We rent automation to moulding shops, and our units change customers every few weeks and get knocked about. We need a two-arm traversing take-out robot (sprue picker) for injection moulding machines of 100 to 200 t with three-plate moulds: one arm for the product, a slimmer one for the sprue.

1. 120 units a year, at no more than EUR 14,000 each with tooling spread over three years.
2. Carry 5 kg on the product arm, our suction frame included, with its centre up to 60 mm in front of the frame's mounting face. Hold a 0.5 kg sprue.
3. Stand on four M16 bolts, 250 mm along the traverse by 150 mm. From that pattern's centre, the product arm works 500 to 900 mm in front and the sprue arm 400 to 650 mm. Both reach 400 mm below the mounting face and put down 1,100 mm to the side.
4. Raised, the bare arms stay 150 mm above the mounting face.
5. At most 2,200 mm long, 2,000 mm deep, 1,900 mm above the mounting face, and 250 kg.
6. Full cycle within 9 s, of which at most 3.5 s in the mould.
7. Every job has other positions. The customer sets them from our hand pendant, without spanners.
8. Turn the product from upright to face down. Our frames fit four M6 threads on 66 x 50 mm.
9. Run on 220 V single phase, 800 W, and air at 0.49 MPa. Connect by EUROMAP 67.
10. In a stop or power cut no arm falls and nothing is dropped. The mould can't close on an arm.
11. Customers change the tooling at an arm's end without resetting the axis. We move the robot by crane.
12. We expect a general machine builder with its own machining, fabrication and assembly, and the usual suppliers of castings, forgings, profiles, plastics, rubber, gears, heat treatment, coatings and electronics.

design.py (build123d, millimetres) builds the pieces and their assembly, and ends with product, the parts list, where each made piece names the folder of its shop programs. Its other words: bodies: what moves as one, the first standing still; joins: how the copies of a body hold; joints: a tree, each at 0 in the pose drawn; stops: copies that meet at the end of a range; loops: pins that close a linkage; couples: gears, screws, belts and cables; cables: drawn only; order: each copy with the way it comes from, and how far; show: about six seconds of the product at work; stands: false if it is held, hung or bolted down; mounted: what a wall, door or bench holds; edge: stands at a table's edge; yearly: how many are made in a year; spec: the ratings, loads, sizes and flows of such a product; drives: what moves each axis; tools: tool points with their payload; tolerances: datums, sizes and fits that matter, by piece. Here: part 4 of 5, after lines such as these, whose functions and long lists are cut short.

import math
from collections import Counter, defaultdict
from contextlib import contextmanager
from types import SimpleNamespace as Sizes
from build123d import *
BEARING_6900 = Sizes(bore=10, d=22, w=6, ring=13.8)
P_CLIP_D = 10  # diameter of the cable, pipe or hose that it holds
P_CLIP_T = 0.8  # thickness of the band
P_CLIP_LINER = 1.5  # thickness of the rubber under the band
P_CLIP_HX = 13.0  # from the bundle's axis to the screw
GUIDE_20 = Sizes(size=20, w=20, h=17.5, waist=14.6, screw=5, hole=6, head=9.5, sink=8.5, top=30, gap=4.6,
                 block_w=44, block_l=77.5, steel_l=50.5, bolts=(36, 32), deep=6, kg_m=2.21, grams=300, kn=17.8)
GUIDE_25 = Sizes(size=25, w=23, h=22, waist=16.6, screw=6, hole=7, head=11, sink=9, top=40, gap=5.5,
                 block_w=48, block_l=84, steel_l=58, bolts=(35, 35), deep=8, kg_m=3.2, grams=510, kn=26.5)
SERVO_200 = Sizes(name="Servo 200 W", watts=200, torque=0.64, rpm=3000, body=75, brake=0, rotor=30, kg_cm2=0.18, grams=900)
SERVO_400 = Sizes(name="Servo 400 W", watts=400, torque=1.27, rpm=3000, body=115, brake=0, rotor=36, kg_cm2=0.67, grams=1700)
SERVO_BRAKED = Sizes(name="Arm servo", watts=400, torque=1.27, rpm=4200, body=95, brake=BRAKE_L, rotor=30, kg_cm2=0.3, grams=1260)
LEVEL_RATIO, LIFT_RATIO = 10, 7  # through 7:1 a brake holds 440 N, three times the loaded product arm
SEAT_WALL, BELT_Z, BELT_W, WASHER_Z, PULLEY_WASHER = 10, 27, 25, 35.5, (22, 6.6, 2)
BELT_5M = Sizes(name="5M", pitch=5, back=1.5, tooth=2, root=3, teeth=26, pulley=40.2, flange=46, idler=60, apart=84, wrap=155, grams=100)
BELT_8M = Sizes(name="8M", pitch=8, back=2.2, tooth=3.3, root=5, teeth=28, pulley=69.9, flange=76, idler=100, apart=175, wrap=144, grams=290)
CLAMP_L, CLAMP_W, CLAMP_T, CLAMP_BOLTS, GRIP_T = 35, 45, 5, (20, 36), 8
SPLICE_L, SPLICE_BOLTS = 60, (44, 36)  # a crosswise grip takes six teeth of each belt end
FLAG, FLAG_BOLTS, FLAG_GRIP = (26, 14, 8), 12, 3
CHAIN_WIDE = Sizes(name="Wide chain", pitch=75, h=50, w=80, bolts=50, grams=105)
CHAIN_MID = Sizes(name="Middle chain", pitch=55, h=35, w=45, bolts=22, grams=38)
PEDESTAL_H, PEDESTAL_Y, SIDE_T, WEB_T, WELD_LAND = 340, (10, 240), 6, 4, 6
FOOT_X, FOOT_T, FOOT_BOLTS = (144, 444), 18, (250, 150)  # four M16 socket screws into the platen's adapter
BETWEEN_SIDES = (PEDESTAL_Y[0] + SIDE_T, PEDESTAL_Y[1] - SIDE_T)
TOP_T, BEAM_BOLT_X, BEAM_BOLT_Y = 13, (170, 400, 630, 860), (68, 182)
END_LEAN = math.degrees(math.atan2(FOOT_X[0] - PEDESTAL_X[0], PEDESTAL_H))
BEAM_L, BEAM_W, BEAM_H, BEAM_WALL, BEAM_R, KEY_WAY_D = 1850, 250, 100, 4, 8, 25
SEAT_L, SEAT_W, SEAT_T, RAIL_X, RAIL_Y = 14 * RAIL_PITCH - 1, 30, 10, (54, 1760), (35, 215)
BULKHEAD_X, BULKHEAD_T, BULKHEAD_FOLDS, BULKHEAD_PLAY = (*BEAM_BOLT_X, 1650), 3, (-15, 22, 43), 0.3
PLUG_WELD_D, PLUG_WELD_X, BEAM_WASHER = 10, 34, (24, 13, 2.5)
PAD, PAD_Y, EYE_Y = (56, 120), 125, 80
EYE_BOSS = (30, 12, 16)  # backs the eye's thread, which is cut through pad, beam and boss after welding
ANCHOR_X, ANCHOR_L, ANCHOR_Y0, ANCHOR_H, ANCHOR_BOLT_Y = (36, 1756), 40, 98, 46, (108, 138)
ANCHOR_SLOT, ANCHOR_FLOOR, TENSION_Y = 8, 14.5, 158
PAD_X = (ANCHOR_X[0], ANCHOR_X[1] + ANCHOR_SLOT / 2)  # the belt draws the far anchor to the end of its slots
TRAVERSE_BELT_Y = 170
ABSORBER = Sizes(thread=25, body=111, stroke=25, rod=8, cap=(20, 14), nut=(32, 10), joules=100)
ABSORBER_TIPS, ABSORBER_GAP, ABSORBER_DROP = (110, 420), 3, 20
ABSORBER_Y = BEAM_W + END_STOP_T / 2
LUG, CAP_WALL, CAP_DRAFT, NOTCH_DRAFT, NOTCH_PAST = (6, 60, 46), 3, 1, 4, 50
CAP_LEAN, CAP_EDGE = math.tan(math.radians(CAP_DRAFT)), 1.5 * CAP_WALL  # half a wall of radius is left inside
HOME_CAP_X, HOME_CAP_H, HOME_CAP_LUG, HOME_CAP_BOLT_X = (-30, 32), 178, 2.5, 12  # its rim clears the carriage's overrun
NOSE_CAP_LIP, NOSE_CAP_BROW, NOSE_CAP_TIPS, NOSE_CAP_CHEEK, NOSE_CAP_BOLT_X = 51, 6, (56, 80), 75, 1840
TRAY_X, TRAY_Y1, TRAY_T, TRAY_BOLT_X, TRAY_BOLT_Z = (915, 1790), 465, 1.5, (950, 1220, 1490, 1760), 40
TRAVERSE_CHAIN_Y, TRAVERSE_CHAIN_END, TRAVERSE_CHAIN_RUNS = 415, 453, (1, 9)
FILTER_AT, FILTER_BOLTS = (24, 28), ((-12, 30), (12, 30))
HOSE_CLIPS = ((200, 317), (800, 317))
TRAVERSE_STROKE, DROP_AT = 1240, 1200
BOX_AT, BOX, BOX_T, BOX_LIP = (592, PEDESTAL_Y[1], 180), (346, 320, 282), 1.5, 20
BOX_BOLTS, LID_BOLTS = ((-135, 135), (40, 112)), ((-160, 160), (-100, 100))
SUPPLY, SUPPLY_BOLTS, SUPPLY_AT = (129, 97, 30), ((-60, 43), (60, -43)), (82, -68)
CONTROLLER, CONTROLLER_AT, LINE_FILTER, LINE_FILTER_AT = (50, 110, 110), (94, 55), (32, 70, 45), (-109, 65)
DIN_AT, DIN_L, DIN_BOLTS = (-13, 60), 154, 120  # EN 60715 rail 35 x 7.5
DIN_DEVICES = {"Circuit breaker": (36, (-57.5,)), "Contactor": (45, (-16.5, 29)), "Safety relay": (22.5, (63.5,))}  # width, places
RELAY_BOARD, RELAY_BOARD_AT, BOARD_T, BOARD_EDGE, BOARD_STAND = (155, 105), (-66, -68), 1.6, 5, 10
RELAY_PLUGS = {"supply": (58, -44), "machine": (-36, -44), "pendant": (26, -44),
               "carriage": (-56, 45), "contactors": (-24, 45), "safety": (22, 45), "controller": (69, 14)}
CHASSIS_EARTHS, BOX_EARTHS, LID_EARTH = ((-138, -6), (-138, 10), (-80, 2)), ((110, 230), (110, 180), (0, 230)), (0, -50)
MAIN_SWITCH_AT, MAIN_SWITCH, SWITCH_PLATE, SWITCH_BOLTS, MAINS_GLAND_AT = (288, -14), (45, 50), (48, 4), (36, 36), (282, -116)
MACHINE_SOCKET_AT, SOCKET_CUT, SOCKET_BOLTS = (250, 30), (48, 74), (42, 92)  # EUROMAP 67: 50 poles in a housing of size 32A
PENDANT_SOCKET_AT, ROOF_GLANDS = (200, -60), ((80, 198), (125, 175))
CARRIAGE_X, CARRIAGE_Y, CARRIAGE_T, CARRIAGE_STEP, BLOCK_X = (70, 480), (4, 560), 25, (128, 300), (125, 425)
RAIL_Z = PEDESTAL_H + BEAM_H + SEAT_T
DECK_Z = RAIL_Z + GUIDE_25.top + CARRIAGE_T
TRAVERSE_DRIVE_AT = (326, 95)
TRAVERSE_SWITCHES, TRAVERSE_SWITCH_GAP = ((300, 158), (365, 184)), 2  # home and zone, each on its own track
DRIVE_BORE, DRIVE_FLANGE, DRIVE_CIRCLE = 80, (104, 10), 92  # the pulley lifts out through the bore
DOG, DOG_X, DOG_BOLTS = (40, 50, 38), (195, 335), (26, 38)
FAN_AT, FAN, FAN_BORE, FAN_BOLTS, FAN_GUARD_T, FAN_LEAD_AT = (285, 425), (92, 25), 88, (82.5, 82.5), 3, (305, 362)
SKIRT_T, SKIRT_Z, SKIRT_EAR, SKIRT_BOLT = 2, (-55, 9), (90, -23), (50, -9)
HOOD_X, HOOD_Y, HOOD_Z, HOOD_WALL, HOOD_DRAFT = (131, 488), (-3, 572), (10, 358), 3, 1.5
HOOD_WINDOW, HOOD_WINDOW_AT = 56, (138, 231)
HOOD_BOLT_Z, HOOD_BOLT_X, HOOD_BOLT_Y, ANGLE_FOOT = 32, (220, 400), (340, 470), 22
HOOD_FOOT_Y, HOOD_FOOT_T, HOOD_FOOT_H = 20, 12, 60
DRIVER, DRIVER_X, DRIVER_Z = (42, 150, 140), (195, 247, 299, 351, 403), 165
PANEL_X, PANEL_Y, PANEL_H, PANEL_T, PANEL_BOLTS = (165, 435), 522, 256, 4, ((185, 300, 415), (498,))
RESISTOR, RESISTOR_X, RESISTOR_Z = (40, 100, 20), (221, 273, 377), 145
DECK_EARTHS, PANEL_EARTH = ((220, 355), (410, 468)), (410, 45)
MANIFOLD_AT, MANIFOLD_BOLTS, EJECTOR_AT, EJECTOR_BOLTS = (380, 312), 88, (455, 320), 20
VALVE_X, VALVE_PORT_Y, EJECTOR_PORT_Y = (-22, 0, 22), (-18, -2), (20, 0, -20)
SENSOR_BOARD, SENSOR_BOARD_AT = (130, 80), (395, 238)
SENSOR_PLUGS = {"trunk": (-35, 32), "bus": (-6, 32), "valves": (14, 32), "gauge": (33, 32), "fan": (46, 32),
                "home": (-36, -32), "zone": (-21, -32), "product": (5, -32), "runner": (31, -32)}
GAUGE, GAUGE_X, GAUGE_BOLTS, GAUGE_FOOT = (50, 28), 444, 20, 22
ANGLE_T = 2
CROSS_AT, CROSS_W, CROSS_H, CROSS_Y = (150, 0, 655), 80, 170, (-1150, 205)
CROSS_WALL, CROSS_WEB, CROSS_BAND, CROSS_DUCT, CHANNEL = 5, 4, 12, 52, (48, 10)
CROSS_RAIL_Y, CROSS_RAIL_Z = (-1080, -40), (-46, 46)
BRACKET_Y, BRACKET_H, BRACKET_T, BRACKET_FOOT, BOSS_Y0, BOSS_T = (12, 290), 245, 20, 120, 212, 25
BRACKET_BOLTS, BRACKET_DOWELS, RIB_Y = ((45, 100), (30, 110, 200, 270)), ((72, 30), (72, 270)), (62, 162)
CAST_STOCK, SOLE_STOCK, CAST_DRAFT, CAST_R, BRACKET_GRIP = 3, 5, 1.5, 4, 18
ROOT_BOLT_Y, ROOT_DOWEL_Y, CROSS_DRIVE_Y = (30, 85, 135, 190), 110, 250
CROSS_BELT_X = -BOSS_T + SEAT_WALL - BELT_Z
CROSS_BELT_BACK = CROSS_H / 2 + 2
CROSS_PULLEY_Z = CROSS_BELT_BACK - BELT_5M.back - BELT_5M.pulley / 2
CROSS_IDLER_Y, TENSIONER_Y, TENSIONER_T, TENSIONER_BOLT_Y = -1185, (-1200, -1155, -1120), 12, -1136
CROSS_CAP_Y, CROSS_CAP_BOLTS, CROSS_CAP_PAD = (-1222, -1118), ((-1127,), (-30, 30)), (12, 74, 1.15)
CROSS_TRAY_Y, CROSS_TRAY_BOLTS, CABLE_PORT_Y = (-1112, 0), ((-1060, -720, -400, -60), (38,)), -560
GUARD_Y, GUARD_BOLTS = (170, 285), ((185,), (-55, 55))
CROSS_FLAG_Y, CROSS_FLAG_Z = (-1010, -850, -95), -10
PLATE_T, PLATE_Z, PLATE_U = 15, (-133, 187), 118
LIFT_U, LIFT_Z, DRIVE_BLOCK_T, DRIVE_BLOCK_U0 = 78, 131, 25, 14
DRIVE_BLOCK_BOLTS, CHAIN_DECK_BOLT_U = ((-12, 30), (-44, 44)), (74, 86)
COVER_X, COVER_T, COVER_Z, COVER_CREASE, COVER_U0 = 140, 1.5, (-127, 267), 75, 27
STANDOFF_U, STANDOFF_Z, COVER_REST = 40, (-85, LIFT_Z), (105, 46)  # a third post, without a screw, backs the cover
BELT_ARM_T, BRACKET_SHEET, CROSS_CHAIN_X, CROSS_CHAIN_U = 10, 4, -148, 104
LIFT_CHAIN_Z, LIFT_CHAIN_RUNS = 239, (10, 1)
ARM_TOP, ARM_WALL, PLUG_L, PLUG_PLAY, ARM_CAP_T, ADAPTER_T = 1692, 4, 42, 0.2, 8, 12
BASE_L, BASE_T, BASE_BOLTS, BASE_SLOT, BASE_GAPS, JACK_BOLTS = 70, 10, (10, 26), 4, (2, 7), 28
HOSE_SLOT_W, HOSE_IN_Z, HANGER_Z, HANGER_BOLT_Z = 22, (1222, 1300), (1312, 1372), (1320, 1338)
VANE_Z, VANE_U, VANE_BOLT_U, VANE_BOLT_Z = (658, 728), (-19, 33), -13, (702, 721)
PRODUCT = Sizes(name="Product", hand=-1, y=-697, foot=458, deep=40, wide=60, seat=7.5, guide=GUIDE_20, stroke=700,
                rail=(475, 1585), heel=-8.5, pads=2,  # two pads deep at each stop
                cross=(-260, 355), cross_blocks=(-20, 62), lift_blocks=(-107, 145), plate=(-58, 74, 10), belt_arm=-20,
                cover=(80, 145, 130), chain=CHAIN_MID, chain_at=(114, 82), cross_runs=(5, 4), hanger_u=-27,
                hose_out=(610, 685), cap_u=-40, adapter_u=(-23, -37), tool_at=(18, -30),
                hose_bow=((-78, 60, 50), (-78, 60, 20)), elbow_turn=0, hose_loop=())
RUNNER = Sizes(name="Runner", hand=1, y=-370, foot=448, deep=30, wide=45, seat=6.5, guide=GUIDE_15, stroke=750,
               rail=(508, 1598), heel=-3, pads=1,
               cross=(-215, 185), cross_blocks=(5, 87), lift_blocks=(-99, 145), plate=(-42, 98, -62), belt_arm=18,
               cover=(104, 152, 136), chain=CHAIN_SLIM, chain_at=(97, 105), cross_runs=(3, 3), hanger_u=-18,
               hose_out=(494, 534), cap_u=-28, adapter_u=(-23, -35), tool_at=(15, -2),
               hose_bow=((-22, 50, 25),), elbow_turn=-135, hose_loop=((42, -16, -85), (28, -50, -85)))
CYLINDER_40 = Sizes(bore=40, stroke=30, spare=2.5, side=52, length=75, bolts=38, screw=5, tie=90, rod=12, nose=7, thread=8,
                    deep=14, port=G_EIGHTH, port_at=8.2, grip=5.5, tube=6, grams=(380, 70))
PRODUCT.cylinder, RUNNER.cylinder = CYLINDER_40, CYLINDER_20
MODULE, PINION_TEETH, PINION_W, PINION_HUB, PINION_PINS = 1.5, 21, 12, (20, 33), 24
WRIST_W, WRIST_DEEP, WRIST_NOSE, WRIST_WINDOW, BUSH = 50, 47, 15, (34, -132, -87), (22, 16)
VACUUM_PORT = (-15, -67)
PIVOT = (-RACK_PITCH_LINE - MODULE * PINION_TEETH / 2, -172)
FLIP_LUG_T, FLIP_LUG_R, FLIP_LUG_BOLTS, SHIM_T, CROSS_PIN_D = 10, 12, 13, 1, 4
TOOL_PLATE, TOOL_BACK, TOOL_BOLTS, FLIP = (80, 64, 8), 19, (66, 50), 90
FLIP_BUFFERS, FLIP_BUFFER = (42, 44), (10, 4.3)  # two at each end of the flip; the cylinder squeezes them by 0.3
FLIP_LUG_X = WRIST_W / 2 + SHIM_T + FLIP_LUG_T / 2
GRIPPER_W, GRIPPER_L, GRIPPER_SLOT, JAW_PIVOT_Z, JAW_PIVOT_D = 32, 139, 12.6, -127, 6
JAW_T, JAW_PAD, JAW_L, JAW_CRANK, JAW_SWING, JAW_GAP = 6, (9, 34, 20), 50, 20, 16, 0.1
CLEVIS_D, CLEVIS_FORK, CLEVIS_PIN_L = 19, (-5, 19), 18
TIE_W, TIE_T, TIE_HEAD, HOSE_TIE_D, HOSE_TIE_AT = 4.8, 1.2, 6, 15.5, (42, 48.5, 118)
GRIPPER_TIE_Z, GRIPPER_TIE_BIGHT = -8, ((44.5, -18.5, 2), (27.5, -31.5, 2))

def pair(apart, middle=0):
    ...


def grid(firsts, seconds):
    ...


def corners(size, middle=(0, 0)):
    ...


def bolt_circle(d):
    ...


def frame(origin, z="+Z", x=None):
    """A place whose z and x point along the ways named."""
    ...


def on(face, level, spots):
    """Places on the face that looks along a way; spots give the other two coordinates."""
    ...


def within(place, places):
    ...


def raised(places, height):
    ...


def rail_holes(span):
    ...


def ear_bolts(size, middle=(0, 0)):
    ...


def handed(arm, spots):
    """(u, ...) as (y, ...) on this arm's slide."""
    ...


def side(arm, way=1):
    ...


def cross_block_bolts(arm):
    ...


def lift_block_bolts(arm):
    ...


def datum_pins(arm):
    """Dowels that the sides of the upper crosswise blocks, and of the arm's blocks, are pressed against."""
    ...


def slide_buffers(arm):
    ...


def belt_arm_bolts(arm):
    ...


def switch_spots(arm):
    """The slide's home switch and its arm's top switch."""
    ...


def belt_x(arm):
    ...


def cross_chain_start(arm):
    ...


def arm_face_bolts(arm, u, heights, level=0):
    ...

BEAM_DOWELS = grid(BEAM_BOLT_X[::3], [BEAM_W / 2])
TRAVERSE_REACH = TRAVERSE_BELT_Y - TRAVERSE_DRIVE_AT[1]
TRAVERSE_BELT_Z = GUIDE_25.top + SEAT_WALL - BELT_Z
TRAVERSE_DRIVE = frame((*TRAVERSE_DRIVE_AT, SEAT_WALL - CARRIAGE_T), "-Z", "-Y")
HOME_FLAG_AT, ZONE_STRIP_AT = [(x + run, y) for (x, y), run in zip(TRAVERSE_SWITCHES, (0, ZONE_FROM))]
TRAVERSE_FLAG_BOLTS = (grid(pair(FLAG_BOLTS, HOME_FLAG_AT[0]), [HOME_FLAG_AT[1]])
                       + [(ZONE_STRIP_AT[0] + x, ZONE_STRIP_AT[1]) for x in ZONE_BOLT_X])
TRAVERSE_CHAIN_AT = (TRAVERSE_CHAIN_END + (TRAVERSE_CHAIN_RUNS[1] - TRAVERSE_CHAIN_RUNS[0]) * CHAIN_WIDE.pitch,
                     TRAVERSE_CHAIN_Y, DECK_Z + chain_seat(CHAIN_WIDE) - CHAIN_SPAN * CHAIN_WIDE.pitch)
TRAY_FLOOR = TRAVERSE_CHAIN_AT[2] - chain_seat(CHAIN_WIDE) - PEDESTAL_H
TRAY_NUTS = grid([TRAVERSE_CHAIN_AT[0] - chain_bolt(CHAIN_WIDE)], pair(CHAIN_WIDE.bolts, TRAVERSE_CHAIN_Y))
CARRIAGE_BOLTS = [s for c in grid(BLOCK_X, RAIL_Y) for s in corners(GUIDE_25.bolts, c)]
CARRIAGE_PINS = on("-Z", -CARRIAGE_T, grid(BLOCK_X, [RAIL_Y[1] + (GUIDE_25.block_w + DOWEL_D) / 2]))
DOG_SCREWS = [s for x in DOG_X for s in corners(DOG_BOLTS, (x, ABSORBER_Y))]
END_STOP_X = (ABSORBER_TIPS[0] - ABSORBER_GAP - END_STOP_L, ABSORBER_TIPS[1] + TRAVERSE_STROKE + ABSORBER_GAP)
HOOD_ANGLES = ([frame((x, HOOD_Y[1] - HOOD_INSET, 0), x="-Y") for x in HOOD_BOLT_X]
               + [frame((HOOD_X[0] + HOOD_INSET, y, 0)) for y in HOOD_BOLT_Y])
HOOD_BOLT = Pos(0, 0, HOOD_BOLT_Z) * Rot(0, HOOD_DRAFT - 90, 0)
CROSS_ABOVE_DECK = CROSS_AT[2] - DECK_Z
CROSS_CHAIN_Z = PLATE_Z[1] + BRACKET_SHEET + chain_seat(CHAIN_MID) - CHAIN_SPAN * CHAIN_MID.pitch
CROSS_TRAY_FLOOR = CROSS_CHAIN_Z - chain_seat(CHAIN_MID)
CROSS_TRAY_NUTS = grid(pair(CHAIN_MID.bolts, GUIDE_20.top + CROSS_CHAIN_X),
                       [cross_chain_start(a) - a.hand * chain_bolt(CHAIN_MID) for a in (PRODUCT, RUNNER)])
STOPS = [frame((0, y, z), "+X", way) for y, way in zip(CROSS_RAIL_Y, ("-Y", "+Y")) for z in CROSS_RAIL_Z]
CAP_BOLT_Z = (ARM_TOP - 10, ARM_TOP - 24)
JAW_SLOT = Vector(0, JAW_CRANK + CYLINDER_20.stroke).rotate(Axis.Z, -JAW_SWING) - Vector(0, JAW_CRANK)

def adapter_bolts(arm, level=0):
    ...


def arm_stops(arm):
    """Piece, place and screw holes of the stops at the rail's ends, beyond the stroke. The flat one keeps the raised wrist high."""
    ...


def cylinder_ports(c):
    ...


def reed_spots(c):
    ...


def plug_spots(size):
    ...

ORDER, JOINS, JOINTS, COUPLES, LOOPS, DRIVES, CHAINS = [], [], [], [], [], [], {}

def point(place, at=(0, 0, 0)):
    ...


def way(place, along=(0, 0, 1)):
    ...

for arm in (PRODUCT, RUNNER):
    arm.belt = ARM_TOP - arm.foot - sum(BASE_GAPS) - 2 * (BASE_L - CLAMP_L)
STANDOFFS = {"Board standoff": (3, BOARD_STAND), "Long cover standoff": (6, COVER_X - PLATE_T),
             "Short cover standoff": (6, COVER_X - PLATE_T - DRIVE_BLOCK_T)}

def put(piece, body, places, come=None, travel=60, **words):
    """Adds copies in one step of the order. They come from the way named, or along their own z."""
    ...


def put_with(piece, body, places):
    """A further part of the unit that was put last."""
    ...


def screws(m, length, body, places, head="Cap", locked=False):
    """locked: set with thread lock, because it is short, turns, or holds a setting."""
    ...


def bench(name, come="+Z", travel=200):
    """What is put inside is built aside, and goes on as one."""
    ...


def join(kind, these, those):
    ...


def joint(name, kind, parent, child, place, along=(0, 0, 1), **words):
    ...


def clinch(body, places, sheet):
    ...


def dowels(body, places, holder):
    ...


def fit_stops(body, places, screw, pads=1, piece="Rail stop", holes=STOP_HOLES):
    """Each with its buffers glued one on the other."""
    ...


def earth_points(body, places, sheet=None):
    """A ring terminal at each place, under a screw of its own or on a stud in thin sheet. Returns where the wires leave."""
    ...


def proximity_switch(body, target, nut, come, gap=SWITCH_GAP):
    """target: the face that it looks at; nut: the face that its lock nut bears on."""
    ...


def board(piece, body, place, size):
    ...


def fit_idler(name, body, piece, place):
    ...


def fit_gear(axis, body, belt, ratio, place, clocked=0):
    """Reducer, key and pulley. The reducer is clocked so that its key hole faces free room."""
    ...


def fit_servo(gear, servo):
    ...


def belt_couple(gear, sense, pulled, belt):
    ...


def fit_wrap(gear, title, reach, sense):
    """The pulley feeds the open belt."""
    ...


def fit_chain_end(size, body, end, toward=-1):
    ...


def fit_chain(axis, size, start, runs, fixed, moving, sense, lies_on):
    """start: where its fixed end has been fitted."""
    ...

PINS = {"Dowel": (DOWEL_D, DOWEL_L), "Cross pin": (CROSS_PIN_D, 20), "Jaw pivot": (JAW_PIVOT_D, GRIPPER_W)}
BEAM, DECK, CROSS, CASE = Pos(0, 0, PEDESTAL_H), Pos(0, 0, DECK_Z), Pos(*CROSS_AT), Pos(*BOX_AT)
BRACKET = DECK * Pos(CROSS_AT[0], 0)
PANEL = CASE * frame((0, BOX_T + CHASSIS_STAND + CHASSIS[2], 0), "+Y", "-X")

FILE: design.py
# ---- Pedestal and traverse beam, MIG welded
with bench("pedestal"):
    foot = put("Pedestal foot", "frame", Location())
    plates = put("Pedestal web", "frame", Location())
    plates += put("Pedestal end", "frame", Pos(FOOT_X[0] + WELD_LAND - 2, 0, FOOT_T) * Rot(0, -END_LEAN, 0), "+Z")
    top = put("Pedestal top", "frame", BEAM)
    sides = put("Pedestal side", "frame", Pos(0, PEDESTAL_Y[0]), "-Y") + put("Pedestal rear side", "frame", Pos(0, BETWEEN_SIDES[1]), "+Y")
    join("weld", plates, foot + top)
    join("weld", sides, foot + plates + top)
dowels("frame", on("+Z", PEDESTAL_H, BEAM_DOWELS), top)
with bench("traverse beam"):
    beam = put("Traverse beam", "frame", BEAM)
    join("weld", put("Bulkhead", "frame", [BEAM * Pos(x, 0, BEAM_WALL) for x in BULKHEAD_X], "-X", BEAM_L), beam)  # plug welds
    join("weld", put("End stop", "frame", [BEAM * Pos(x, BEAM_W) for x in END_STOP_X], "+Y"), beam)
    for x, end in zip(PAD_X, ("-X", "+X")):  # each through the beam's nearer end
        join("weld", put("Eye boss", "frame", BEAM * Pos(x, EYE_Y, BEAM_H - BEAM_WALL - EYE_BOSS[2]), end, 130), beam)
    pads = put("Rail seat", "frame", [BEAM * Pos(x, y, BEAM_H) for x, y in grid(pair(SEAT_L + 1, sum(RAIL_X) / 2), RAIL_Y)])
    pads += put("Anchor pad", "frame", [BEAM * Pos(x, 0, BEAM_H) for x in PAD_X])
    join("weld", pads, beam)
    join("weld", put("Tension lug", "frame", BEAM * Pos(PAD_X[0] - PAD[0] / 2, TENSION_Y, BEAM_H)), beam + ["Anchor pad-1"])

washers = on("+Z", PEDESTAL_H + BEAM_WALL + BULKHEAD_T, grid(BEAM_BOLT_X, BEAM_BOLT_Y))
put("Beam washer", "frame", washers, travel=BEAM_H)
screws(12, 25, "frame", raised(washers, BEAM_WASHER[2]), locked=True)
put("Traverse rail", "frame", [Pos(RAIL_X[0], y, RAIL_Z) for y in RAIL_Y])
screws(6, 20, "frame", on("+Z", RAIL_Z + GUIDE_25.h - GUIDE_25.sink, grid(rail_holes(RAIL_X), RAIL_Y)))
for x in BLOCK_X[::-1]:
    put("Traverse ball block", "carriage", [Pos(x, y, RAIL_Z) for y in RAIL_Y], "-X", x + 60)
put("Switch flag", "frame", BEAM * Pos(*HOME_FLAG_AT, BEAM_H))
put("Zone strip", "frame", BEAM * Pos(*ZONE_STRIP_AT, BEAM_H))
screws(4, 8, "frame", within(BEAM, on("+Z", BEAM_H + FLAG_GRIP, TRAVERSE_FLAG_BOLTS)), locked=True)
with bench("traverse tray", "+Y"):
    tray = put("Traverse tray", "frame", BEAM)
    clinch("frame", within(BEAM, on("-Z", TRAY_FLOOR - TRAY_T, TRAY_NUTS)), tray)
screws(4, 8, "frame", within(BEAM, on("+Y", BEAM_W + TRAY_T, grid(TRAY_BOLT_X, [TRAY_BOLT_Z]))), "Button", locked=True)
put("Air filter", "frame", BEAM * Pos(*FILTER_AT), "-Z")
put_with("Filter drain", "frame", BEAM * Pos(*FILTER_AT))
screws(4, 8, "frame", within(BEAM * Pos(*FILTER_AT), on("-Z", -4, FILTER_BOLTS)), locked=True)
CLIPS = [frame((x, PEDESTAL_Y[1], z + P_CLIP_HX), "+Y", "-Z") for x, z in HOSE_CLIPS]
for place in CLIPS:
    put("Hose clip", "frame", place)
    put_with("Hose clip liner", "frame", place)
screws(5, 8, "frame", [p * Pos(P_CLIP_HX, 0, 2 * P_CLIP_T + 0.2) for p in CLIPS], "Button", locked=True)

# ---- Interlock box
MAIN_SWITCH_SEAT, MAINS_GLAND = within(CASE, on("+X", BOX[0] / 2, [MAIN_SWITCH_AT, MAINS_GLAND_AT]))
MACHINE_SOCKET, PENDANT_SOCKET = within(CASE, on("-X", -BOX[0] / 2, [MACHINE_SOCKET_AT, PENDANT_SOCKET_AT]))
OUTLETS = within(CASE, on("+Z", BOX[2] / 2, ROOF_GLANDS))
with bench("interlock box", "+Y"):
    box = put("Interlock box", "frame", CASE)
    clinch("frame", within(CASE, on("-Y", BOX[1] - BOX_T, grid(*LID_BOLTS))), box)
    clinch("frame", within(MACHINE_SOCKET, on("-Z", -BOX_T, corners(SOCKET_BOLTS))), box)
    join("weld", put("Box roof", "frame", CASE, "-Y", 340), box)
    put("Chassis spacer", "frame", within(CASE, on("+Y", BOX_T, grid(*BOX_BOLTS))))
    with bench("chassis", "+Y", 340):
        put("Box chassis", "frame", PANEL)
        put("Power supply", "frame", PANEL * Pos(*SUPPLY_AT))
        screws(3, 6, "frame", within(PANEL * Pos(*SUPPLY_AT), on("+Z", 1, SUPPLY_BOLTS)), locked=True)
        board("Relay board", "frame", PANEL * Pos(*RELAY_BOARD_AT), RELAY_BOARD)
        rail = put("DIN rail", "frame", PANEL * Pos(*DIN_AT))
        screws(4, 8, "frame", within(PANEL, on("+Z", 1, grid(pair(DIN_BOLTS, DIN_AT[0]), [DIN_AT[1]]))), locked=True)
        for title, (_, places) in DIN_DEVICES.items():
            join("clamp", put(title, "frame", [PANEL * Pos(*DIN_AT) * Pos(x, 0) for x in places], "-X", DIN_L), rail)
        chassis_earths = earth_points("frame", within(PANEL, on("+Z", 0, CHASSIS_EARTHS)))
        for title, size, spot in (("Motion controller", CONTROLLER, CONTROLLER_AT), ("Line filter", LINE_FILTER, LINE_FILTER_AT)):
            put(title, "frame", PANEL * Pos(*spot))
            screws(4, 8, "frame", within(PANEL, on("+Z", 3, ear_bolts(size, spot))))
    studs = [frame((*spot, BOX_T - BOX[2] / 2), x=toward) for spot, toward in zip(BOX_EARTHS, ("+Y", "-Y", "-X"))]
    box_earths = earth_points("frame", within(CASE, studs), box)
screws(6, 20, "frame", within(PANEL, on("+Z", 0, grid(*BOX_BOLTS))))
put("Machine socket", "frame", MACHINE_SOCKET, travel=30)
screws(4, 10, "frame", within(MACHINE_SOCKET, on("+Z", 4, corners(SOCKET_BOLTS))))
put("Main switch", "frame", MAIN_SWITCH_SEAT * Pos(0, 0, -BOX_T), path=[[-40, 0, 0], [0, 100, 0]])
put("Main switch plate", "frame", MAIN_SWITCH_SEAT, travel=20)
screws(4, 12, "frame", within(MAIN_SWITCH_SEAT, on("+Z", SWITCH_PLATE[1], corners(SWITCH_BOLTS))))
put("Main switch knob", "switch knob", MAIN_SWITCH_SEAT, travel=40)
joint("main switch", "hinge", "frame", "switch knob", MAIN_SWITCH_SEAT, range=[0, 90], holds_by=["Main switch-1", "Main switch knob-1"])
for place in (MAINS_GLAND, *OUTLETS, PENDANT_SOCKET):
    put("Pendant socket" if place is PENDANT_SOCKET else "Cable gland", "frame", place, travel=20)
    put("Gland nut", "frame", place * frame((0, 0, -BOX_T), "-Z"), travel=20)

# ---- Carriage
with bench("carriage"):
    deck = put("Carriage plate", "carriage", DECK)
    dowels("carriage", within(DECK, CARRIAGE_PINS), deck)
    for x, tip, toward in zip(DOG_X, ABSORBER_TIPS, ("-X", "+X")):
        place = DECK * frame((tip, ABSORBER_Y, -CARRIAGE_T - ABSORBER_DROP), toward)
        with bench(f"shock absorber {toward}", "-Z", 60):
            put("Stop dog", "carriage", DECK * Pos(x, ABSORBER_Y, -CARRIAGE_T))
            put("Shock absorber", "carriage", place, travel=ABSORBER.body)
            put_with("Shock absorber plunger", "carriage", place)
            put("Absorber nut", "carriage", place * frame((0, 0, -abs(x - tip) - DOG[0] / 2), "-Z"))
    screws(6, 25, "carriage", within(DECK, on("+Z", 13 - CARRIAGE_T, DOG_SCREWS)))
    with bench("traverse drive"):
        put("Drive flange", "carriage", DECK * TRAVERSE_DRIVE)
        TRAVERSE = fit_gear("traverse", "carriage", BELT_8M, LEVEL_RATIO, DECK * TRAVERSE_DRIVE)
    screws(5, 20, "carriage", within(DECK * Pos(*TRAVERSE_DRIVE_AT), on("+Z", DRIVE_FLANGE[1], bolt_circle(DRIVE_CIRCLE))))
    fit_wrap(TRAVERSE, "Traverse", TRAVERSE_REACH, 1)
    # The belt is threaded while the plate lies on its back; it gets its anchors there, and is lowered with the carriage.
    put("Traverse belt", "frame", frame((ANCHOR_X[0] - ANCHOR_L / 2, TRAVERSE_BELT_Y, RAIL_Z + TRAVERSE_BELT_Z), "-Y"), in_place="threaded")
    put("Belt anchor", "frame", [Pos(x, 0, RAIL_Z) for x in ANCHOR_X], "-Y")
    grips = on("-Y", TRAVERSE_BELT_Y, grid(ANCHOR_X, [RAIL_Z + TRAVERSE_BELT_Z]))
    put("Traverse belt grip", "frame", grips, "+Y")
    screws(4, 20, "frame", [p * q for p in grips for q in on("-Z", -GRIP_T, corners(CLAMP_BOLTS))], locked=True)
washers = on("+Z", RAIL_Z + ANCHOR_FLOOR, grid(PAD_X, ANCHOR_BOLT_Y))
put("Anchor washer", "frame", washers)
screws(8, 25, "frame", raised(washers, 1.6))
screws(6, 25, "frame", on("-X", PAD_X[0] - PAD[0] / 2 - LUG[0], [(TENSION_Y, RAIL_Z + TRAVERSE_BELT_Z)]), locked=True)
screws(6, 20, "carriage", within(DECK, on("+Z", 13 - CARRIAGE_T, CARRIAGE_BOLTS)))
joint("traverse", "slide", "frame", "carriage", Pos(sum(BLOCK_X) / 2, BEAM_W / 2, RAIL_Z + GUIDE_25.h), (1, 0, 0), range=[0, TRAVERSE_STROKE])
for spot in TRAVERSE_SWITCHES:
    proximity_switch("carriage", BEAM * Pos(*spot, BEAM_H + FLAG[2]), DECK * Pos(*spot), "+Z", TRAVERSE_SWITCH_GAP)
dowels("carriage", within(BRACKET, on("+Z", 0, BRACKET_DOWELS)), deck)
bracket = put("Beam bracket", "carriage", BRACKET)
screws(8, 30, "carriage", within(BRACKET, on("+Z", BRACKET_GRIP, grid(*BRACKET_BOLTS))))

# ---- Crosswise beam
DOWEL_HOLES = {"Carriage plate": within(Pos(CROSS_AT[0], 0), on("+Z", 0, BRACKET_DOWELS)),
               "Beam bracket": on("-Z", 0, BRACKET_DOWELS) + on("-X", 0, [(ROOT_DOWEL_Y, CROSS_ABOVE_DECK + z) for z in CROSS_RAIL_Z]),
               "Crosswise beam": on("+X", 0, grid([ROOT_DOWEL_Y], CROSS_RAIL_Z))}
dowels("carriage", within(CROSS, on("-X", 0, grid([ROOT_DOWEL_Y], CROSS_RAIL_Z))), bracket)
put("Crosswise beam", "carriage", CROSS, "-X")
screws(8, 30, "carriage", within(CROSS, on("+X", BRACKET_GRIP, grid(ROOT_BOLT_Y, CROSS_RAIL_Z))))
put("Crosswise rail", "carriage", within(CROSS, on("+X", 0, grid(CROSS_RAIL_Y[:1], CROSS_RAIL_Z))))
screws(5, 20, "carriage", within(CROSS, on("+X", GUIDE_20.h - GUIDE_20.sink, grid(rail_holes(CROSS_RAIL_Y), CROSS_RAIL_Z))))
flags = [CROSS * frame((0, y, CROSS_FLAG_Z), "+X", "+Z") for y in CROSS_FLAG_Y]
put("Switch flag", "carriage", flags)
screws(4, 8, "carriage", [p * Pos(u, 0, FLAG_GRIP) for p in flags for u in pair(FLAG_BOLTS)], locked=True)
for arm in (RUNNER, PRODUCT):
    key = arm.name.lower()
    arm.slide, arm.body, arm.cross_axis, arm.lift_axis = f"{key} slide", f"{key} arm", f"{key} crosswise", f"{key} vertical"
    arm.slide_at = CROSS * Pos(GUIDE_20.top, arm.y)
    arm.at = arm.slide_at * Pos(PLATE_T + arm.guide.top, 0, arm.foot - CROSS_AT[2])
    arm.tool = arm.at * Pos(arm.tool_at[0], arm.hand * arm.tool_at[1], -ADAPTER_T - arm.cylinder.length)
    for y in sorted((arm.y + arm.hand * u for u in arm.cross_blocks), reverse=True):
        put("Crosswise ball block", arm.slide, within(CROSS, on("+X", 0, grid([y], CROSS_RAIL_Z))), "-Y", y - CROSS_Y[0] + 60)
fit_stops("carriage", within(CROSS, STOPS), 30)
put("Belt tensioner", "carriage", CROSS, "+X")
screws(6, 16, "carriage", within(CROSS, on("+X", 5, grid([TENSIONER_BOLT_Y], CROSS_RAIL_Z))))
screws(6, 25, "carriage", within(CROSS, on("-Y", CROSS_Y[0] - 25, grid([-CROSS_BAND / 2], CROSS_RAIL_Z))), locked=True)
for arm in (RUNNER, PRODUCT):
    drive, end = (CROSS * frame((SEAT_WALL - BOSS_T, y, -arm.hand * CROSS_PULLEY_Z), "-X", "-Y") for y in (CROSS_DRIVE_Y, CROSS_IDLER_Y))
    arm.cross_gear = fit_gear(arm.cross_axis, "carriage", BELT_5M, LEVEL_RATIO, drive, 90 * (arm is RUNNER))
    arm.return_idler = fit_idler(f"{arm.cross_axis} idler", "carriage", "Return pulley", end)
    arm.grip_at = CROSS * frame((CROSS_BELT_X, arm.y + arm.hand * arm.belt_arm, -arm.hand * CROSS_BELT_BACK), "-Z" if arm.hand > 0 else "+Z")
    put("Crosswise belt grip", arm.slide, arm.grip_at * Pos(0, 0, -BELT_5M.back) * Rot(0, 0, 90))
    arm.loop, = put("Crosswise belt", "carriage", CROSS * Pos(CROSS_BELT_X, CROSS_DRIVE_Y, -arm.hand * CROSS_PULLEY_Z), in_place="threaded")
with bench("crosswise tray", "-Z"):
    clinch("carriage", within(CROSS, on("-Z", CROSS_TRAY_FLOOR - TRAY_T, CROSS_TRAY_NUTS)), put("Crosswise tray", "carriage", CROSS))
put("Pulley guard", "carriage", CROSS, "-X")
screws(5, 8, "carriage", within(CROSS, on("-X", -CROSS_W - TRAY_T, grid(*CROSS_TRAY_BOLTS) + grid(*GUARD_BOLTS))), "Button", locked=True)
for arm in (RUNNER, PRODUCT):
    arm.pins = "+X" if arm.hand > 0 else "-X"
    start = CROSS * frame((GUIDE_20.top + CROSS_CHAIN_X, cross_chain_start(arm), CROSS_CHAIN_Z), arm.pins, side(arm))
    arm.chain_start = fit_chain_end(CHAIN_MID, "carriage", start)

# ---- Slides and arms
for arm in (RUNNER, PRODUCT):
    S, A, g, s, other = arm.slide_at, arm.at, arm.guide, arm.hand, RUNNER if arm is PRODUCT else PRODUCT
    drive = S * frame((PLATE_T + DRIVE_BLOCK_T - SEAT_WALL, s * LIFT_U, LIFT_Z), "+X", side(arm))
    with bench(arm.slide, "+X", 300):
        plate = put(f"{arm.name} slide plate", arm.slide, S)
        for places in datum_pins(arm):
            dowels(arm.slide, within(S, places), plate)
        put("Slide buffer", arm.slide, within(S, slide_buffers(arm)), travel=20)
        put(f"{arm.name} ball block", arm.slide, [S * frame((PLATE_T + g.top, -s * arm.wide / 2, z), "-X", "+Z") for z in arm.lift_blocks], "+X")
        screws(g.screw, 12, arm.slide, within(S, on("-X", PLATE_T - 13 + g.deep, lift_block_bolts(arm))))
        bar, = put("Belt arm", arm.slide, arm.grip_at, "-X")
        screws(5, 16, arm.slide, within(S, on("+X", 7, belt_arm_bolts(arm))))
        put("Drive block", arm.slide, drive)
        screws(6, 30, arm.slide, within(drive, on("+Z", SEAT_WALL - DRIVE_BLOCK_T + 18, grid(*DRIVE_BLOCK_BOLTS))))
        arm.lift_gear = fit_gear(arm.lift_axis, arm.slide, BELT_5M, LIFT_RATIO, drive, 180 * (arm is PRODUCT))
        fit_wrap(arm.lift_gear, arm.name, LIFT_U - BASE_T, -s)
        fit_servo(arm.lift_gear, SERVO_BRAKED)
    screws(5, 12, arm.slide, within(S, on("+X", 7, cross_block_bolts(arm))))
    screws(4, 20, arm.slide, within(arm.grip_at, on("+Z", BELT_ARM_T, corners(SPLICE_BOLTS[::-1]))), locked=True)
    joint(arm.cross_axis, "slide", "carriage", arm.slide, S * Pos(GUIDE_20.h - GUIDE_20.top, 0), (0, 1, 0), range=arm.cross,
          after={other.cross_axis: other.cross[other.hand > 0]})  # the slides share the middle of the rails
    belt_couple(arm.cross_gear, -s, bar, arm.loop)
    COUPLES.append({"follows": f"{arm.cross_axis} idler", "drive": f"{arm.cross_axis} pulley",
                    "between": [arm.return_idler, arm.cross_gear.pulley], "belt": arm.loop})
    fit_servo(arm.cross_gear, SERVO_200)
    home, up = switch_spots(arm)
    proximity_switch(arm.slide, S * frame((FLAG[2] - GUIDE_20.top, *home), "+X"), S * frame((PLATE_T, *home), "+X"), "+X")
    proximity_switch(arm.slide, S * frame((PLATE_T + g.top + arm.deep, *up), "-X"), S * frame((PLATE_T, *up), "+X"), "+X")
    put(f"{arm.name} chain deck", arm.slide, S * Pos(0, 0, PLATE_Z[1]))
    screws(5, 12, arm.slide, within(S, on("+Z", PLATE_Z[1] + BRACKET_SHEET, [(PLATE_T + DRIVE_BLOCK_T / 2, s * u) for u in CHAIN_DECK_BOLT_U])), locked=True)
    head = A * Pos(0, 0, ARM_TOP - arm.foot)
    with bench(arm.body, "+Z", 500):
        put(f"{arm.name} arm", arm.body, A)
        put(f"{arm.name} rail", arm.body, A * frame((0, -s * arm.wide / 2, arm.rail[0] - arm.foot), "-X", "+Z"))
        screws(g.screw, 16, arm.body, within(A, on("-X", g.sink - g.h, [(-s * arm.wide / 2, z - arm.foot) for z in rail_holes(arm.rail)])))
        put(f"{arm.name} arm cap", arm.body, head)
        screws(4, 10, arm.body, within(A, arm_face_bolts(arm, arm.cap_u, CAP_BOLT_Z)))
        put(f"{arm.name} chain hanger", arm.body, A * Pos(arm.deep, 0, HANGER_Z[0] - arm.foot))
        screws(4, 8, arm.body, within(A, arm_face_bolts(arm, arm.hanger_u, HANGER_BOLT_Z, BRACKET_SHEET)), locked=True)
    joint(arm.lift_axis, "slide", arm.slide, arm.body, S * Pos(PLATE_T + g.top, -s * arm.wide / 2), (0, 0, -1), range=[0, arm.stroke])
    for piece, place, holes in arm_stops(arm):
        fit_stops(arm.body, [A * place], 25, arm.pads, piece, holes)
    put("Arm vane", arm.body, A * Pos(arm.deep + ANGLE_T / 2, 0, VANE_Z[0] - arm.foot) * Rot(0, 0, 90 - 90 * s), "+X")
    screws(4, 8, arm.body, within(A, arm_face_bolts(arm, VANE_BOLT_U, VANE_BOLT_Z, ANGLE_T)), locked=True)
fit_servo(TRAVERSE, SERVO_400)


# ---- Wrist and gripper
def fit_cylinder(arm, title):
    c, rod = arm.cylinder, f"{title.lower()} rod"
    arm.reeds = [arm.tool * Rot(0, 0, 90 + 90 * arm.hand) * Pos(*spot) for spot in reed_spots(c)]
    arm.elbows = [arm.tool * port * Rot(0, 0, arm.elbow_turn) for port in cylinder_ports(c)]
    by = put(f"{title} cylinder", arm.body, arm.tool) + put_with(f"{title} piston rod", rod, arm.tool)
    put_with(f"{title} reed switch", arm.body, arm.reeds)
    put("Large elbow" if c is CYLINDER_40 else "Small elbow", arm.body, arm.elbows, travel=20)
    put(f"{title} adapter", arm.body, arm.at)
    joint(rod, "slide", arm.body, rod, arm.tool, range=[0, c.stroke - 2 * c.spare])
    return by


def tie_screws(arm):
    c = arm.cylinder
    screws(c.screw, c.tie, arm.body, within(arm.tool, on("+Z", c.length + c.grip, corners((c.bolts, c.bolts)))))


AXLE = PRODUCT.tool * frame((0, *PIVOT), "+X")
TOOL = PRODUCT.tool * frame((0, PIVOT[0] - TOOL_BACK, PIVOT[1]), "-Y")
VACUUM_ELBOWS = within(PRODUCT.tool, on("+X", WRIST_W / 2, [VACUUM_PORT]) + [frame((-WRIST_W / 2, *VACUUM_PORT), "-X", "-Z")])
with bench("wrist", "-Z", 60):
    by = fit_cylinder(PRODUCT, "Wrist")
    rack = put("Wrist rack", "wrist rod", PRODUCT.tool * Pos(0, 0, PIVOT[1]), "-Z")  # its stud takes thread lock
    with bench("wrist housing", "-Z", 230):
        housing = put("Wrist housing", PRODUCT.body, PRODUCT.tool)
        join("press", put("Wrist bush", PRODUCT.body, PRODUCT.tool * Pos(0, 0, WRIST_WINDOW[1] - BUSH[1]), "-Z"), housing)
        for place in within(AXLE, on("+Z", WRIST_W / 2, [(0, 0)]) + on("-Z", -WRIST_W / 2, [(0, 0)])):
            join("press", put("Wrist bearing outer", PRODUCT.body, raised([place], -BEARING_6900.w)), housing)
            put_with("Wrist bearing inner", "tool", raised([place], -BEARING_6900.w))
            put("Wrist shim", "tool", place)
    tie_screws(PRODUCT)
    for place in VACUUM_ELBOWS:
        put("Vacuum elbow", PRODUCT.body, place, travel=20)
    pinion = put("Wrist pinion", "tool", AXLE, "-Y")
    shaft = put("Wrist shaft", "tool", AXLE, travel=90)
    # Hub and shaft are a pair: a hand reamer goes through both, so that the two pins share the torque.
    # The pinion's pins lie level: the punch passes beside the rack, and the anvil backs the hub through the fork's open front.
    join("press", put("Cross pin", "tool", within(AXLE, on("+X", -PINS["Cross pin"][1] / 2, grid([0], pair(PINION_PINS))))), shaft)
    for x, end in ((-FLIP_LUG_X, "-X"), (FLIP_LUG_X, "+X")):
        put("Flip lug", "tool", AXLE * Pos(0, 0, x), end)
    join("press", put("Cross pin", "tool", within(AXLE, on("-Y", PINS["Cross pin"][1] / 2, grid([0], pair(2 * FLIP_LUG_X))))), shaft)
    with bench("tool plate", "-Y", 60):
        put("Tool plate", "tool", TOOL)
        FLIP_STOPS = put("Flip buffer", "tool", within(TOOL, on("-Z", 0, corners(FLIP_BUFFERS))), travel=20)
    screws(5, 12, "tool", within(TOOL, on("+Z", 2.8, corners((2 * FLIP_LUG_X, FLIP_LUG_BOLTS)))), locked=True)
screws(5, 12, PRODUCT.body, within(PRODUCT.at, adapter_bolts(PRODUCT)), locked=True)
put("Hose tie", PRODUCT.body, PRODUCT.tool * Pos(*HOSE_TIE_AT) * Rot(0, 0, 135), in_place="tied")
joint("wrist flip", "hinge", PRODUCT.body, "tool", AXLE, range=[0, FLIP])
COUPLES.append({"follows": "wrist rod", "drive": "wrist flip", "ratio": math.radians(MODULE * PINION_TEETH / 2), "between": rack + pinion})
DRIVES.append({"joint": "wrist flip", "by": by, "rated": 8.8, "peak": 9.7, "speed": 180})  # pulling and pushing at 0.49 MPa
# Upright, the wrist holds 5 kg centred up to 95 from its pivot while the arm lifts at 1 g.

JAWS = RUNNER.tool * Pos(0, 0, JAW_PIVOT_Z)
with bench("gripper", "-Z", 60):
    by = fit_cylinder(RUNNER, "Gripper")
    clevis = put("Gripper clevis", "gripper rod", JAWS * Pos(0, 0, JAW_CRANK), "-Z")  # its stud takes thread lock
    body = put("Gripper body", RUNNER.body, RUNNER.tool, "-Z", 130)
    tie_screws(RUNNER)
    with bench("jaws", "-Z", 60):
        for k, place in enumerate((JAWS, JAWS * Rot(0, 0, 180)), 1):
            put("Gripper jaw", f"jaw {k}", place, way(place, (1, 0, 0)))
            joint(f"jaw {k}", "hinge", RUNNER.body, f"jaw {k}", place, (0, -1, 0), range=[0, JAW_SWING])
            LOOPS.append({"between": [f"jaw {k}", "gripper rod"], "type": "slot", "at": point(JAWS, (0, 0, JAW_CRANK)), "axis": [0, 1, 0],
                          "along": way(place, Vector(JAW_SLOT.X, 0, JAW_SLOT.Y).normalized())})
    join("press", put("Jaw pivot", RUNNER.body, JAWS * frame((0, -GRIPPER_W / 2, 0), "+Y")), body)
    join("press", put("Clevis pin", "gripper rod", JAWS * frame((0, -CLEVIS_PIN_L / 2, JAW_CRANK), "+Y")), clevis)
screws(5, 12, RUNNER.body, within(RUNNER.at, adapter_bolts(RUNNER)), locked=True)
join("tie", put("Gripper tie", RUNNER.body, RUNNER.tool * Pos(0, 0, GRIPPER_TIE_Z), in_place="tied"), body)
DRIVES.append({"joint": "gripper rod", "by": by, "rated": 115, "peak": 150, "speed": 100})  # opening and closing at 0.49 MPa

# ---- Arm belts and cable chains
for arm in (RUNNER, PRODUCT):
    S, A, s, length = arm.slide_at, arm.at, arm.hand, ARM_TOP - arm.foot
    bases = [A * frame((belt_x(arm), 0, z), side(arm), end) for z, end in ((BASE_GAPS[0], "+Z"), (length - BASE_GAPS[1], "-Z"))]
    put("Belt base", arm.body, bases)
    screws(5, 12, arm.body, [p * Pos(u - slid, 0, 4.5) for p, slid in zip(bases, (BASE_SLOT / 2, 0)) for u in BASE_BOLTS], locked=True)
    put(f"{arm.name} belt", arm.body, bases[0] * Pos(BASE_L - CLAMP_L, 0, BASE_T), in_place="threaded")
    clamps = [p * Pos(BASE_L - CLAMP_L / 2, 0, BASE_T + BELT_5M.back) for p in bases]
    put("Belt clamp", arm.body, clamps)
    screws(4, 16, arm.body, [p * Pos(*spot, CLAMP_T) for p in clamps for spot in corners(CLAMP_BOLTS)], locked=True)
    screws(5, 25, arm.body, within(A, on("+Z", length + ARM_CAP_T, grid(pair(JACK_BOLTS, belt_x(arm)), [s * BASE_T / 2]))), locked=True)
    fit_chain(arm.cross_axis, CHAIN_MID, arm.chain_start, arm.cross_runs, "carriage", arm.slide, s, True)
    start = fit_chain_end(arm.chain, arm.slide, S * frame((arm.chain_at[0], s * arm.chain_at[1], LIFT_CHAIN_Z), arm.pins, "+Z"))
    fit_chain(arm.lift_axis, arm.chain, start, LIFT_CHAIN_RUNS, arm.slide, arm.body, -1, False)
start = fit_chain_end(CHAIN_WIDE, "frame", frame(TRAVERSE_CHAIN_AT, "-Y"))
fit_chain("traverse", CHAIN_WIDE, start, TRAVERSE_CHAIN_RUNS, "frame", "carriage", 1, True)

# ---- Under the hood
DRIVERS = within(DECK, on("-Y", PANEL_Y, grid(DRIVER_X, [DRIVER_Z])))
POST = DECK * Pos(GAUGE_X, HOOD_WINDOW_AT[0])
for k, place in enumerate(within(DECK, HOOD_ANGLES), 1):
    with bench(f"hood angle {k}"):
        clinch("carriage", [place * HOOD_BOLT * frame((0, 0, -ANGLE_T), "-Z")], put("Hood angle", "carriage", place))
screws(5, 12, "carriage", [DECK * p * Pos(ANGLE_FOOT, 0, ANGLE_T) for p in HOOD_ANGLES], locked=True)
put("Driver panel", "carriage", DECK)
screws(5, 12, "carriage", within(DECK, on("+Z", PANEL_T, grid(*PANEL_BOLTS))), locked=True)
deck_earths = earth_points("carriage", [DECK * frame((*spot, 0), x="-X") for spot in DECK_EARTHS])
panel_earth, = earth_points("carriage", [DECK * frame((PANEL_EARTH[0], PANEL_Y, PANEL_EARTH[1]), "-Y", "-X")])
for title, spot, apart in (("Valve manifold", MANIFOLD_AT, MANIFOLD_BOLTS), ("Vacuum ejector", EJECTOR_AT, EJECTOR_BOLTS)):
    put(title, "carriage", DECK * Pos(*spot))
    screws(4, 12, "carriage", within(DECK * Pos(*spot), on("+Z", 4, grid(pair(apart), [0]))))
board("Sensor board", "carriage", DECK * Pos(*SENSOR_BOARD_AT), SENSOR_BOARD)
put("Servo driver", "carriage", DRIVERS, "+Z", 200)
screws(4, 8, "carriage", [p * Pos(*spot, 3) for p in DRIVERS for spot in ear_bolts(DRIVER)])
RESISTORS = within(DECK, [frame((x, PANEL_Y + PANEL_T, RESISTOR_Z), "+Y", "-X") for x in RESISTOR_X])
put("Braking resistor", "carriage", RESISTORS)
screws(4, 8, "carriage", [p * Pos(*spot, 3) for p in RESISTORS for spot in ear_bolts(RESISTOR)])
INTAKE = DECK * frame((*FAN_AT, -CARRIAGE_T), "-Z")
put("Fan", "carriage", INTAKE)
put("Fan guard", "carriage", INTAKE * Pos(0, 0, FAN[1]))
screws(4, 35, "carriage", within(INTAKE, on("+Z", FAN[1] + FAN_GUARD_T, corners(FAN_BOLTS))))
with bench("pressure switch"):
    put("Gauge post", "carriage", POST)
    put("Pressure switch", "carriage", POST * frame((0, 0, HOOD_WINDOW_AT[1]), "+X"))
    screws(3, 8, "carriage", within(POST, on("-X", -PANEL_T, grid(pair(GAUGE_BOLTS), [HOOD_WINDOW_AT[1] + 10]))))
screws(5, 12, "carriage", within(POST, on("+Z", PANEL_T, grid([-GAUGE_FOOT], pair(GAUGE_BOLTS)))), locked=True)

# ---- Covers
with bench("box lid", "+Y"):
    lid = put("Box lid", "frame", CASE * Pos(0, BOX[1]))
    lid_earth, = earth_points("frame", [CASE * frame((LID_EARTH[0], BOX[1], LID_EARTH[1]), "-Y", "-X")], lid)
screws(4, 8, "frame", within(CASE, on("+Y", BOX[1] + BOX_T, grid(*LID_BOLTS))), locked=True)
put("Carriage skirt", "carriage", DECK, "-Y", 100)
screws(5, 10, "carriage", within(DECK, on("-X", CARRIAGE_X[0] - SKIRT_T, [SKIRT_BOLT]) + on("+X", CARRIAGE_X[1] + SKIRT_T, [SKIRT_BOLT])), locked=True)
with bench("hood", travel=300):
    join("glue", put("Hood", "carriage", DECK), put("Hood foot", "carriage", DECK * Pos(0, HOOD_FOOT_Y), "-Z", 80))

screws(4, 10, "carriage", raised([DECK * p * HOOD_BOLT for p in HOOD_ANGLES], HOOD_WALL), "Button")
for arm in (RUNNER, PRODUCT):
    for size, spot in zip(("Long", "Short", "Long"), handed(arm, [*grid([STANDOFF_U], STANDOFF_Z), COVER_REST])):
        title = f"{size} cover standoff"
        put(title, arm.slide, within(arm.slide_at, on("+X", COVER_X - STANDOFFS[title][1], [spot])))
    put(f"{arm.name} slide cover", arm.slide, arm.slide_at, "+X", 140)
    screws(6, 10, arm.slide, within(arm.slide_at, on("+X", COVER_X + COVER_T, handed(arm, grid([STANDOFF_U], STANDOFF_Z)))), "Button", locked=True)
put("Crosswise cap", "carriage", CROSS, "-Y", 110)
screws(5, 12, "carriage", within(CROSS, on("+X", TENSIONER_T + CAP_WALL + (CROSS_CAP_BOLTS[0][0] + 4 - TENSIONER_Y[0]) * CAP_LEAN, grid(*CROSS_CAP_BOLTS))))
put("Home cap", "frame", BEAM, "-X", 80)
screws(4, 8, "frame", within(BEAM, on("+Z", BEAM_H + HOME_CAP_LUG - (HOME_CAP_BOLT_X - 4) * CAP_LEAN, grid([HOME_CAP_BOLT_X], RAIL_Y))))
put("Nose cap", "frame", BEAM * Pos(BEAM_L, 0), "+X")
screws(4, 10, "frame", within(BEAM, on("-Z", (NOSE_CAP_BOLT_X - 4 - BEAM_L) * CAP_LEAN - CAP_WALL - 0.1,
                                      grid([NOSE_CAP_BOLT_X], BEAM_BOLT_Y))), "Button")


# =============================================================== cables and hoses
CABLES = []
BEND, PLUG_H = 3.3, 9  # least radius, in diameters; a board's plugs above it
SHEATH, DATA, MAINS, EARTH, RED_HOSE = "black rubber", "#3a3d42 plastic", "#d8641e plastic", "#9db92c plastic", "#8f2f26 plastic"
TRUNK_D, MOTOR_D, ENCODER_D, SENSOR_D, VACUUM_D, GAUGE_D, WIRE_D, EARTH_D = 10, 8, 6, 3, 6, 4, 5, 3.5


def rounded(start, corners_, radius):
    """Places along a way that leaves start along its x and rounds each corner, without twisting."""
    places, plane = [], Plane(start)
    for corner, following in zip(corners_, corners_[1:]):
        onward = (Vector(following) - Vector(corner)).normalized()
        angle = plane.x_dir.get_angle(onward)
        if angle > 0.5:
            entry = Vector(corner) - plane.x_dir * radius * math.tan(math.radians(angle / 2))
            normal = plane.x_dir.cross(onward).normalized()
            spoke, pin = plane.x_dir.cross(normal) * radius, Axis((0, 0, 0), normal)
            turns = (0, angle / 2, angle) if angle > 50 else (0, angle)
            arc = [Plane(entry - spoke + spoke.rotate(pin, a), plane.x_dir.rotate(pin, a), plane.z_dir.rotate(pin, a)) for a in turns]
            places, plane = places + arc, arc[-1]
    return [p.location for p in places + [Plane(corners_[-1], plane.x_dir, plane.z_dir)]]


def lane(duct, up=0, aside=0):
    """One cable's stations along a list of (body, place) that several share."""
    return [[body, point(place, (0, up, aside)), way(place, (1, 0, 0))] for body, place in duct]


def leaves(body, place):
    return [[body, point(place), way(place)]]


def enters(body, place):
    return [[body, point(place), way(place, (0, 0, -1))]]


def bends(place, *spots):
    return [tuple(point(place, spot)) for spot in spots]


def cable(d, finish, *stages):
    """stages: lists of stations, and between them the corners that the cable is led round."""
    through, spots, radius = list(stages[0]), [], BEND * d
    for stage in stages[1:]:
        if isinstance(stage, tuple):
            spots.append(Vector(stage))
            continue
        body = through[-1][0]
        a, out, b, into = (Vector(*v) for v in (*through[-1][1:], *stage[0][1:]))
        line = [a + out * radius, *spots, b - into * radius]
        for _ in range(12):  # each end runs straight just far enough to begin its bend
            line[0] = a + out * (2 + radius * math.tan(math.radians(min(out.get_angle(line[1] - line[0]), 120) / 2)))
            line[-1] = b - into * (2 + radius * math.tan(math.radians(min(into.get_angle(line[-1] - line[-2]), 120) / 2)))
        start = Plane(a, z_dir=out).location * Rot(0, -90, 0)
        through += lane([(body, place) for place in rounded(start, line + [b], radius)[:-1]]) + stage
        spots = []
    CABLES.append({"d": d, "finish": finish, "through": through})


def board_plugs(place, spots):
    return {name: place * Pos(*spot, BOARD_STAND + BOARD_T + PLUG_H) for name, spot in spots.items()}


def module_plugs(place, size):
    return [place * Pos(*spot) for spot in plug_spots(size)]


def elbow_mouth(place, tube):
    return place * frame((3.5 * tube, 0, 2 * tube + 2), "+X")


def through_gland(place):
    return leaves("frame", place * Pos(0, 0, -10)) + leaves("frame", place * Pos(0, 0, 25))


# ---- Interlock box
relay = board_plugs(PANEL * Pos(*RELAY_BOARD_AT), RELAY_PLUGS)
controller, line_filter = (module_plugs(PANEL * Pos(*at), size) for at, size in ((CONTROLLER_AT, CONTROLLER), (LINE_FILTER_AT, LINE_FILTER)))
breaker, first, second, safety = (within(PANEL * Pos(*DIN_AT), on("+Z", 50, grid([x], (32, -32))))
                                  for _, places in DIN_DEVICES.values() for x in places)
supply = within(PANEL * Pos(*SUPPLY_AT), on("+Z", 16, grid([8 - SUPPLY[0] / 2], (30, -35))))
isolator = within(MAIN_SWITCH_SEAT, on("-Z", -BOX_T - MAIN_SWITCH[1], grid([0], pair(24))))
power_end, signal_end = (outlet * Pos(0, 0, -10) for outlet in OUTLETS)  # where the trunks' sheaths end
cable(TRUNK_D, SHEATH, enters("frame", MAINS_GLAND * Pos(0, 0, 26)) + enters("frame", MAINS_GLAND * Pos(0, 0, -10)),
      *bends(MAINS_GLAND, (0, 0, -95)), *bends(isolator[0], (0, 0, 43.5)), enters("frame", isolator[0]))
cable(WIRE_D, MAINS, leaves("frame", isolator[1]), *bends(isolator[1], (0, 0, 66)), *bends(breaker[0], (0, 0, 60)), enters("frame", breaker[0]))
for finish, a, b, high in ((MAINS, breaker[1], line_filter[2], 85), (MAINS, line_filter[0], first[0], 75), (MAINS, first[1], second[1], 75),
                           (MAINS, line_filter[1], supply[0], 100), (SHEATH, supply[1], relay["supply"], 70),
                           (SHEATH, relay["contactors"] * Pos(-4, 0), first[1] * Pos(-14, 0), 115),
                           (SHEATH, relay["contactors"] * Pos(4, 0), second[1] * Pos(14, 0), 125),
                           (SHEATH, relay["safety"], safety[1], 88), (DATA, relay["controller"], controller[3], 150)):
    spots = [(*point(PANEL.inverse() * end)[:2], high) for end in (a, b)]
    cable(WIRE_D, finish, leaves("frame", a), *bends(PANEL, *spots), enters("frame", b))
cable(MOTOR_D, DATA, leaves("frame", relay["pendant"]), *bends(relay["pendant"], (0, 0, 165)), leaves("frame", PENDANT_SOCKET * Pos(0, 0, -10)))
cable(TRUNK_D, DATA, leaves("frame", relay["machine"]), *bends(relay["machine"], (0, 0, 90)), *bends(PANEL, (-20, -40, 236)),
      leaves("frame", MACHINE_SOCKET * Pos(0, 0, -14)))
cable(WIRE_D, DATA, leaves("frame", relay["carriage"]), *bends(relay["carriage"], (0, 0, 140)), leaves("frame", signal_end))
cable(EARTH_D, EARTH, enters("frame", MAINS_GLAND * Pos(0, 0, -10)), enters("frame", box_earths[0]))
cable(EARTH_D, EARTH, leaves("frame", box_earths[1]), *bends(PANEL, (-95, -110, 135), (-108, -6, 70)), enters("frame", chassis_earths[0]))
cable(EARTH_D, EARTH, leaves("frame", box_earths[2]), *bends(CASE, (-130, 230, -125), (-130, 280, -50)), enters("frame", lid_earth))
cable(EARTH_D, EARTH, leaves("frame", line_filter[3]), *bends(line_filter[3], (0, 0, 25)), *bends(PANEL, (-108, 10, 80)),
      enters("frame", chassis_earths[1]))
cable(EARTH_D, EARTH, leaves("frame", chassis_earths[2]), *bends(PANEL, (-50, 2, 150), (-80, 30, 184)), leaves("frame", power_end))

# ---- Through the traverse chain: power, signals and air
sensor = board_plugs(DECK * Pos(*SENSOR_BOARD_AT), SENSOR_PLUGS)
drivers = [module_plugs(place, DRIVER) for place in DRIVERS]  # mains, motor, encoder, bus
manifold, ejector = DECK * Pos(*MANIFOLD_AT), within(DECK * Pos(*EJECTOR_AT), on("+Z", 26, grid([0], EJECTOR_PORT_Y)))
valves = [within(manifold, on("+Z", 52, grid([x], VALVE_PORT_Y))) for x in VALVE_X]
trunks = [lane(CHAINS["traverse"].way, 0, aside) for aside in (-23, 0, 23)]
cable(TRUNK_D, MAINS, leaves("frame", second[0]), *bends(second[0], (0, 0, 80)), *bends(PANEL, (-80, 40, 184)), through_gland(OUTLETS[0]), trunks[0],
      *bends(DECK, (156, 438, 28), (156, 438, 290), (191, 335, 290)), enters("carriage", drivers[0][0] * Pos(-2, 7)))
cable(TRUNK_D, DATA, leaves("frame", controller[0]), *bends(PANEL, (94, 92, 215), (-125, 10, 215), (-125, 80, 160)), through_gland(OUTLETS[1]),
      trunks[1], *bends(DECK, (322, 415, 28), (319, 300, 66)), enters("carriage", sensor["trunk"]))
cable(TRUNK_D, SHEATH, leaves("frame", BEAM * Pos(*FILTER_AT) * frame((20, 0, -18), "+X")),
      *bends(BEAM, (80, 247, -10)), lane([("frame", p * Rot(0, 0, -90)) for p in CLIPS], 0, P_CLIP_D / 2 + P_CLIP_LINER + P_CLIP_T),
      *bends(BEAM, (850, 247, -10), (900, 392, 22)), trunks[2],
      *bends(DECK, (358, 392, 24)), enters("carriage", manifold * frame((VALVE_X[0], 25, 13), "+Y")))

# ---- Under the hood
cable(EARTH_D, EARTH, leaves("carriage", drivers[0][0] * Pos(-4, -7)), *bends(DECK, (180, 355, 150), (180, 355, 30)), enters("carriage", deck_earths[0]))
cable(EARTH_D, EARTH, leaves("carriage", deck_earths[1]), enters("carriage", panel_earth))
for a, b in zip(drivers, drivers[1:]):
    cable(ENCODER_D, MAINS, leaves("carriage", a[0] * Pos(3.5, -6)), enters("carriage", b[0] * Pos(-3.5, -6)))
    cable(WIRE_D, DATA, leaves("carriage", a[3] * Pos(3.5, 0)), enters("carriage", b[3] * Pos(-3.5, 0)))
cable(WIRE_D, DATA, leaves("carriage", sensor["bus"]), *bends(sensor["bus"], (0, 0, 70)), enters("carriage", drivers[-1][3] * Pos(3.5, 0)))
for plugs, gear in zip(drivers[2:], (PRODUCT.cross_gear, RUNNER.cross_gear, TRAVERSE)):
    cable(MOTOR_D, MAINS, leaves("carriage", plugs[1]), enters("carriage", gear.plugs[0]))
    cable(ENCODER_D, DATA, leaves("carriage", plugs[2]), *bends(DECK, (410, 240, 175)) * (gear is TRAVERSE), enters("carriage", gear.plugs[1]))
for plugs, place in zip((*DRIVERS[:2], DRIVERS[-1]), RESISTORS):
    ends = plugs * frame((0, DRIVER[1] / 2, 40), "+Y"), place * frame((0, RESISTOR[1] / 2, RESISTOR[2] * 0.7), "+Y")
    cable(WIRE_D, MAINS, leaves("carriage", ends[0]), *[(*point(end)[:2], DECK_Z + PANEL_H + 20) for end in ends], enters("carriage", ends[1]))
cable(SENSOR_D, SHEATH, leaves("carriage", sensor["fan"]), *bends(sensor["fan"], (0, 0, 30)), *bends(DECK, (436, 366, 50), (*FAN_LEAD_AT, 75)),
      *bends(DECK, (*FAN_LEAD_AT, -CARRIAGE_T - 14)), enters("carriage", INTAKE * frame((FAN_LEAD_AT[0] - FAN_AT[0], FAN[0] / 2, 14), "+Y")))
for k, x in enumerate(VALVE_X):
    cable(SENSOR_D, SHEATH, leaves("carriage", sensor["valves"] * Pos(5 * k - 5, 0)), *bends(manifold, (x + 11, -35, 72), (x + 11, 5, 72)),
          enters("carriage", manifold * Pos(x, 24, 60)))
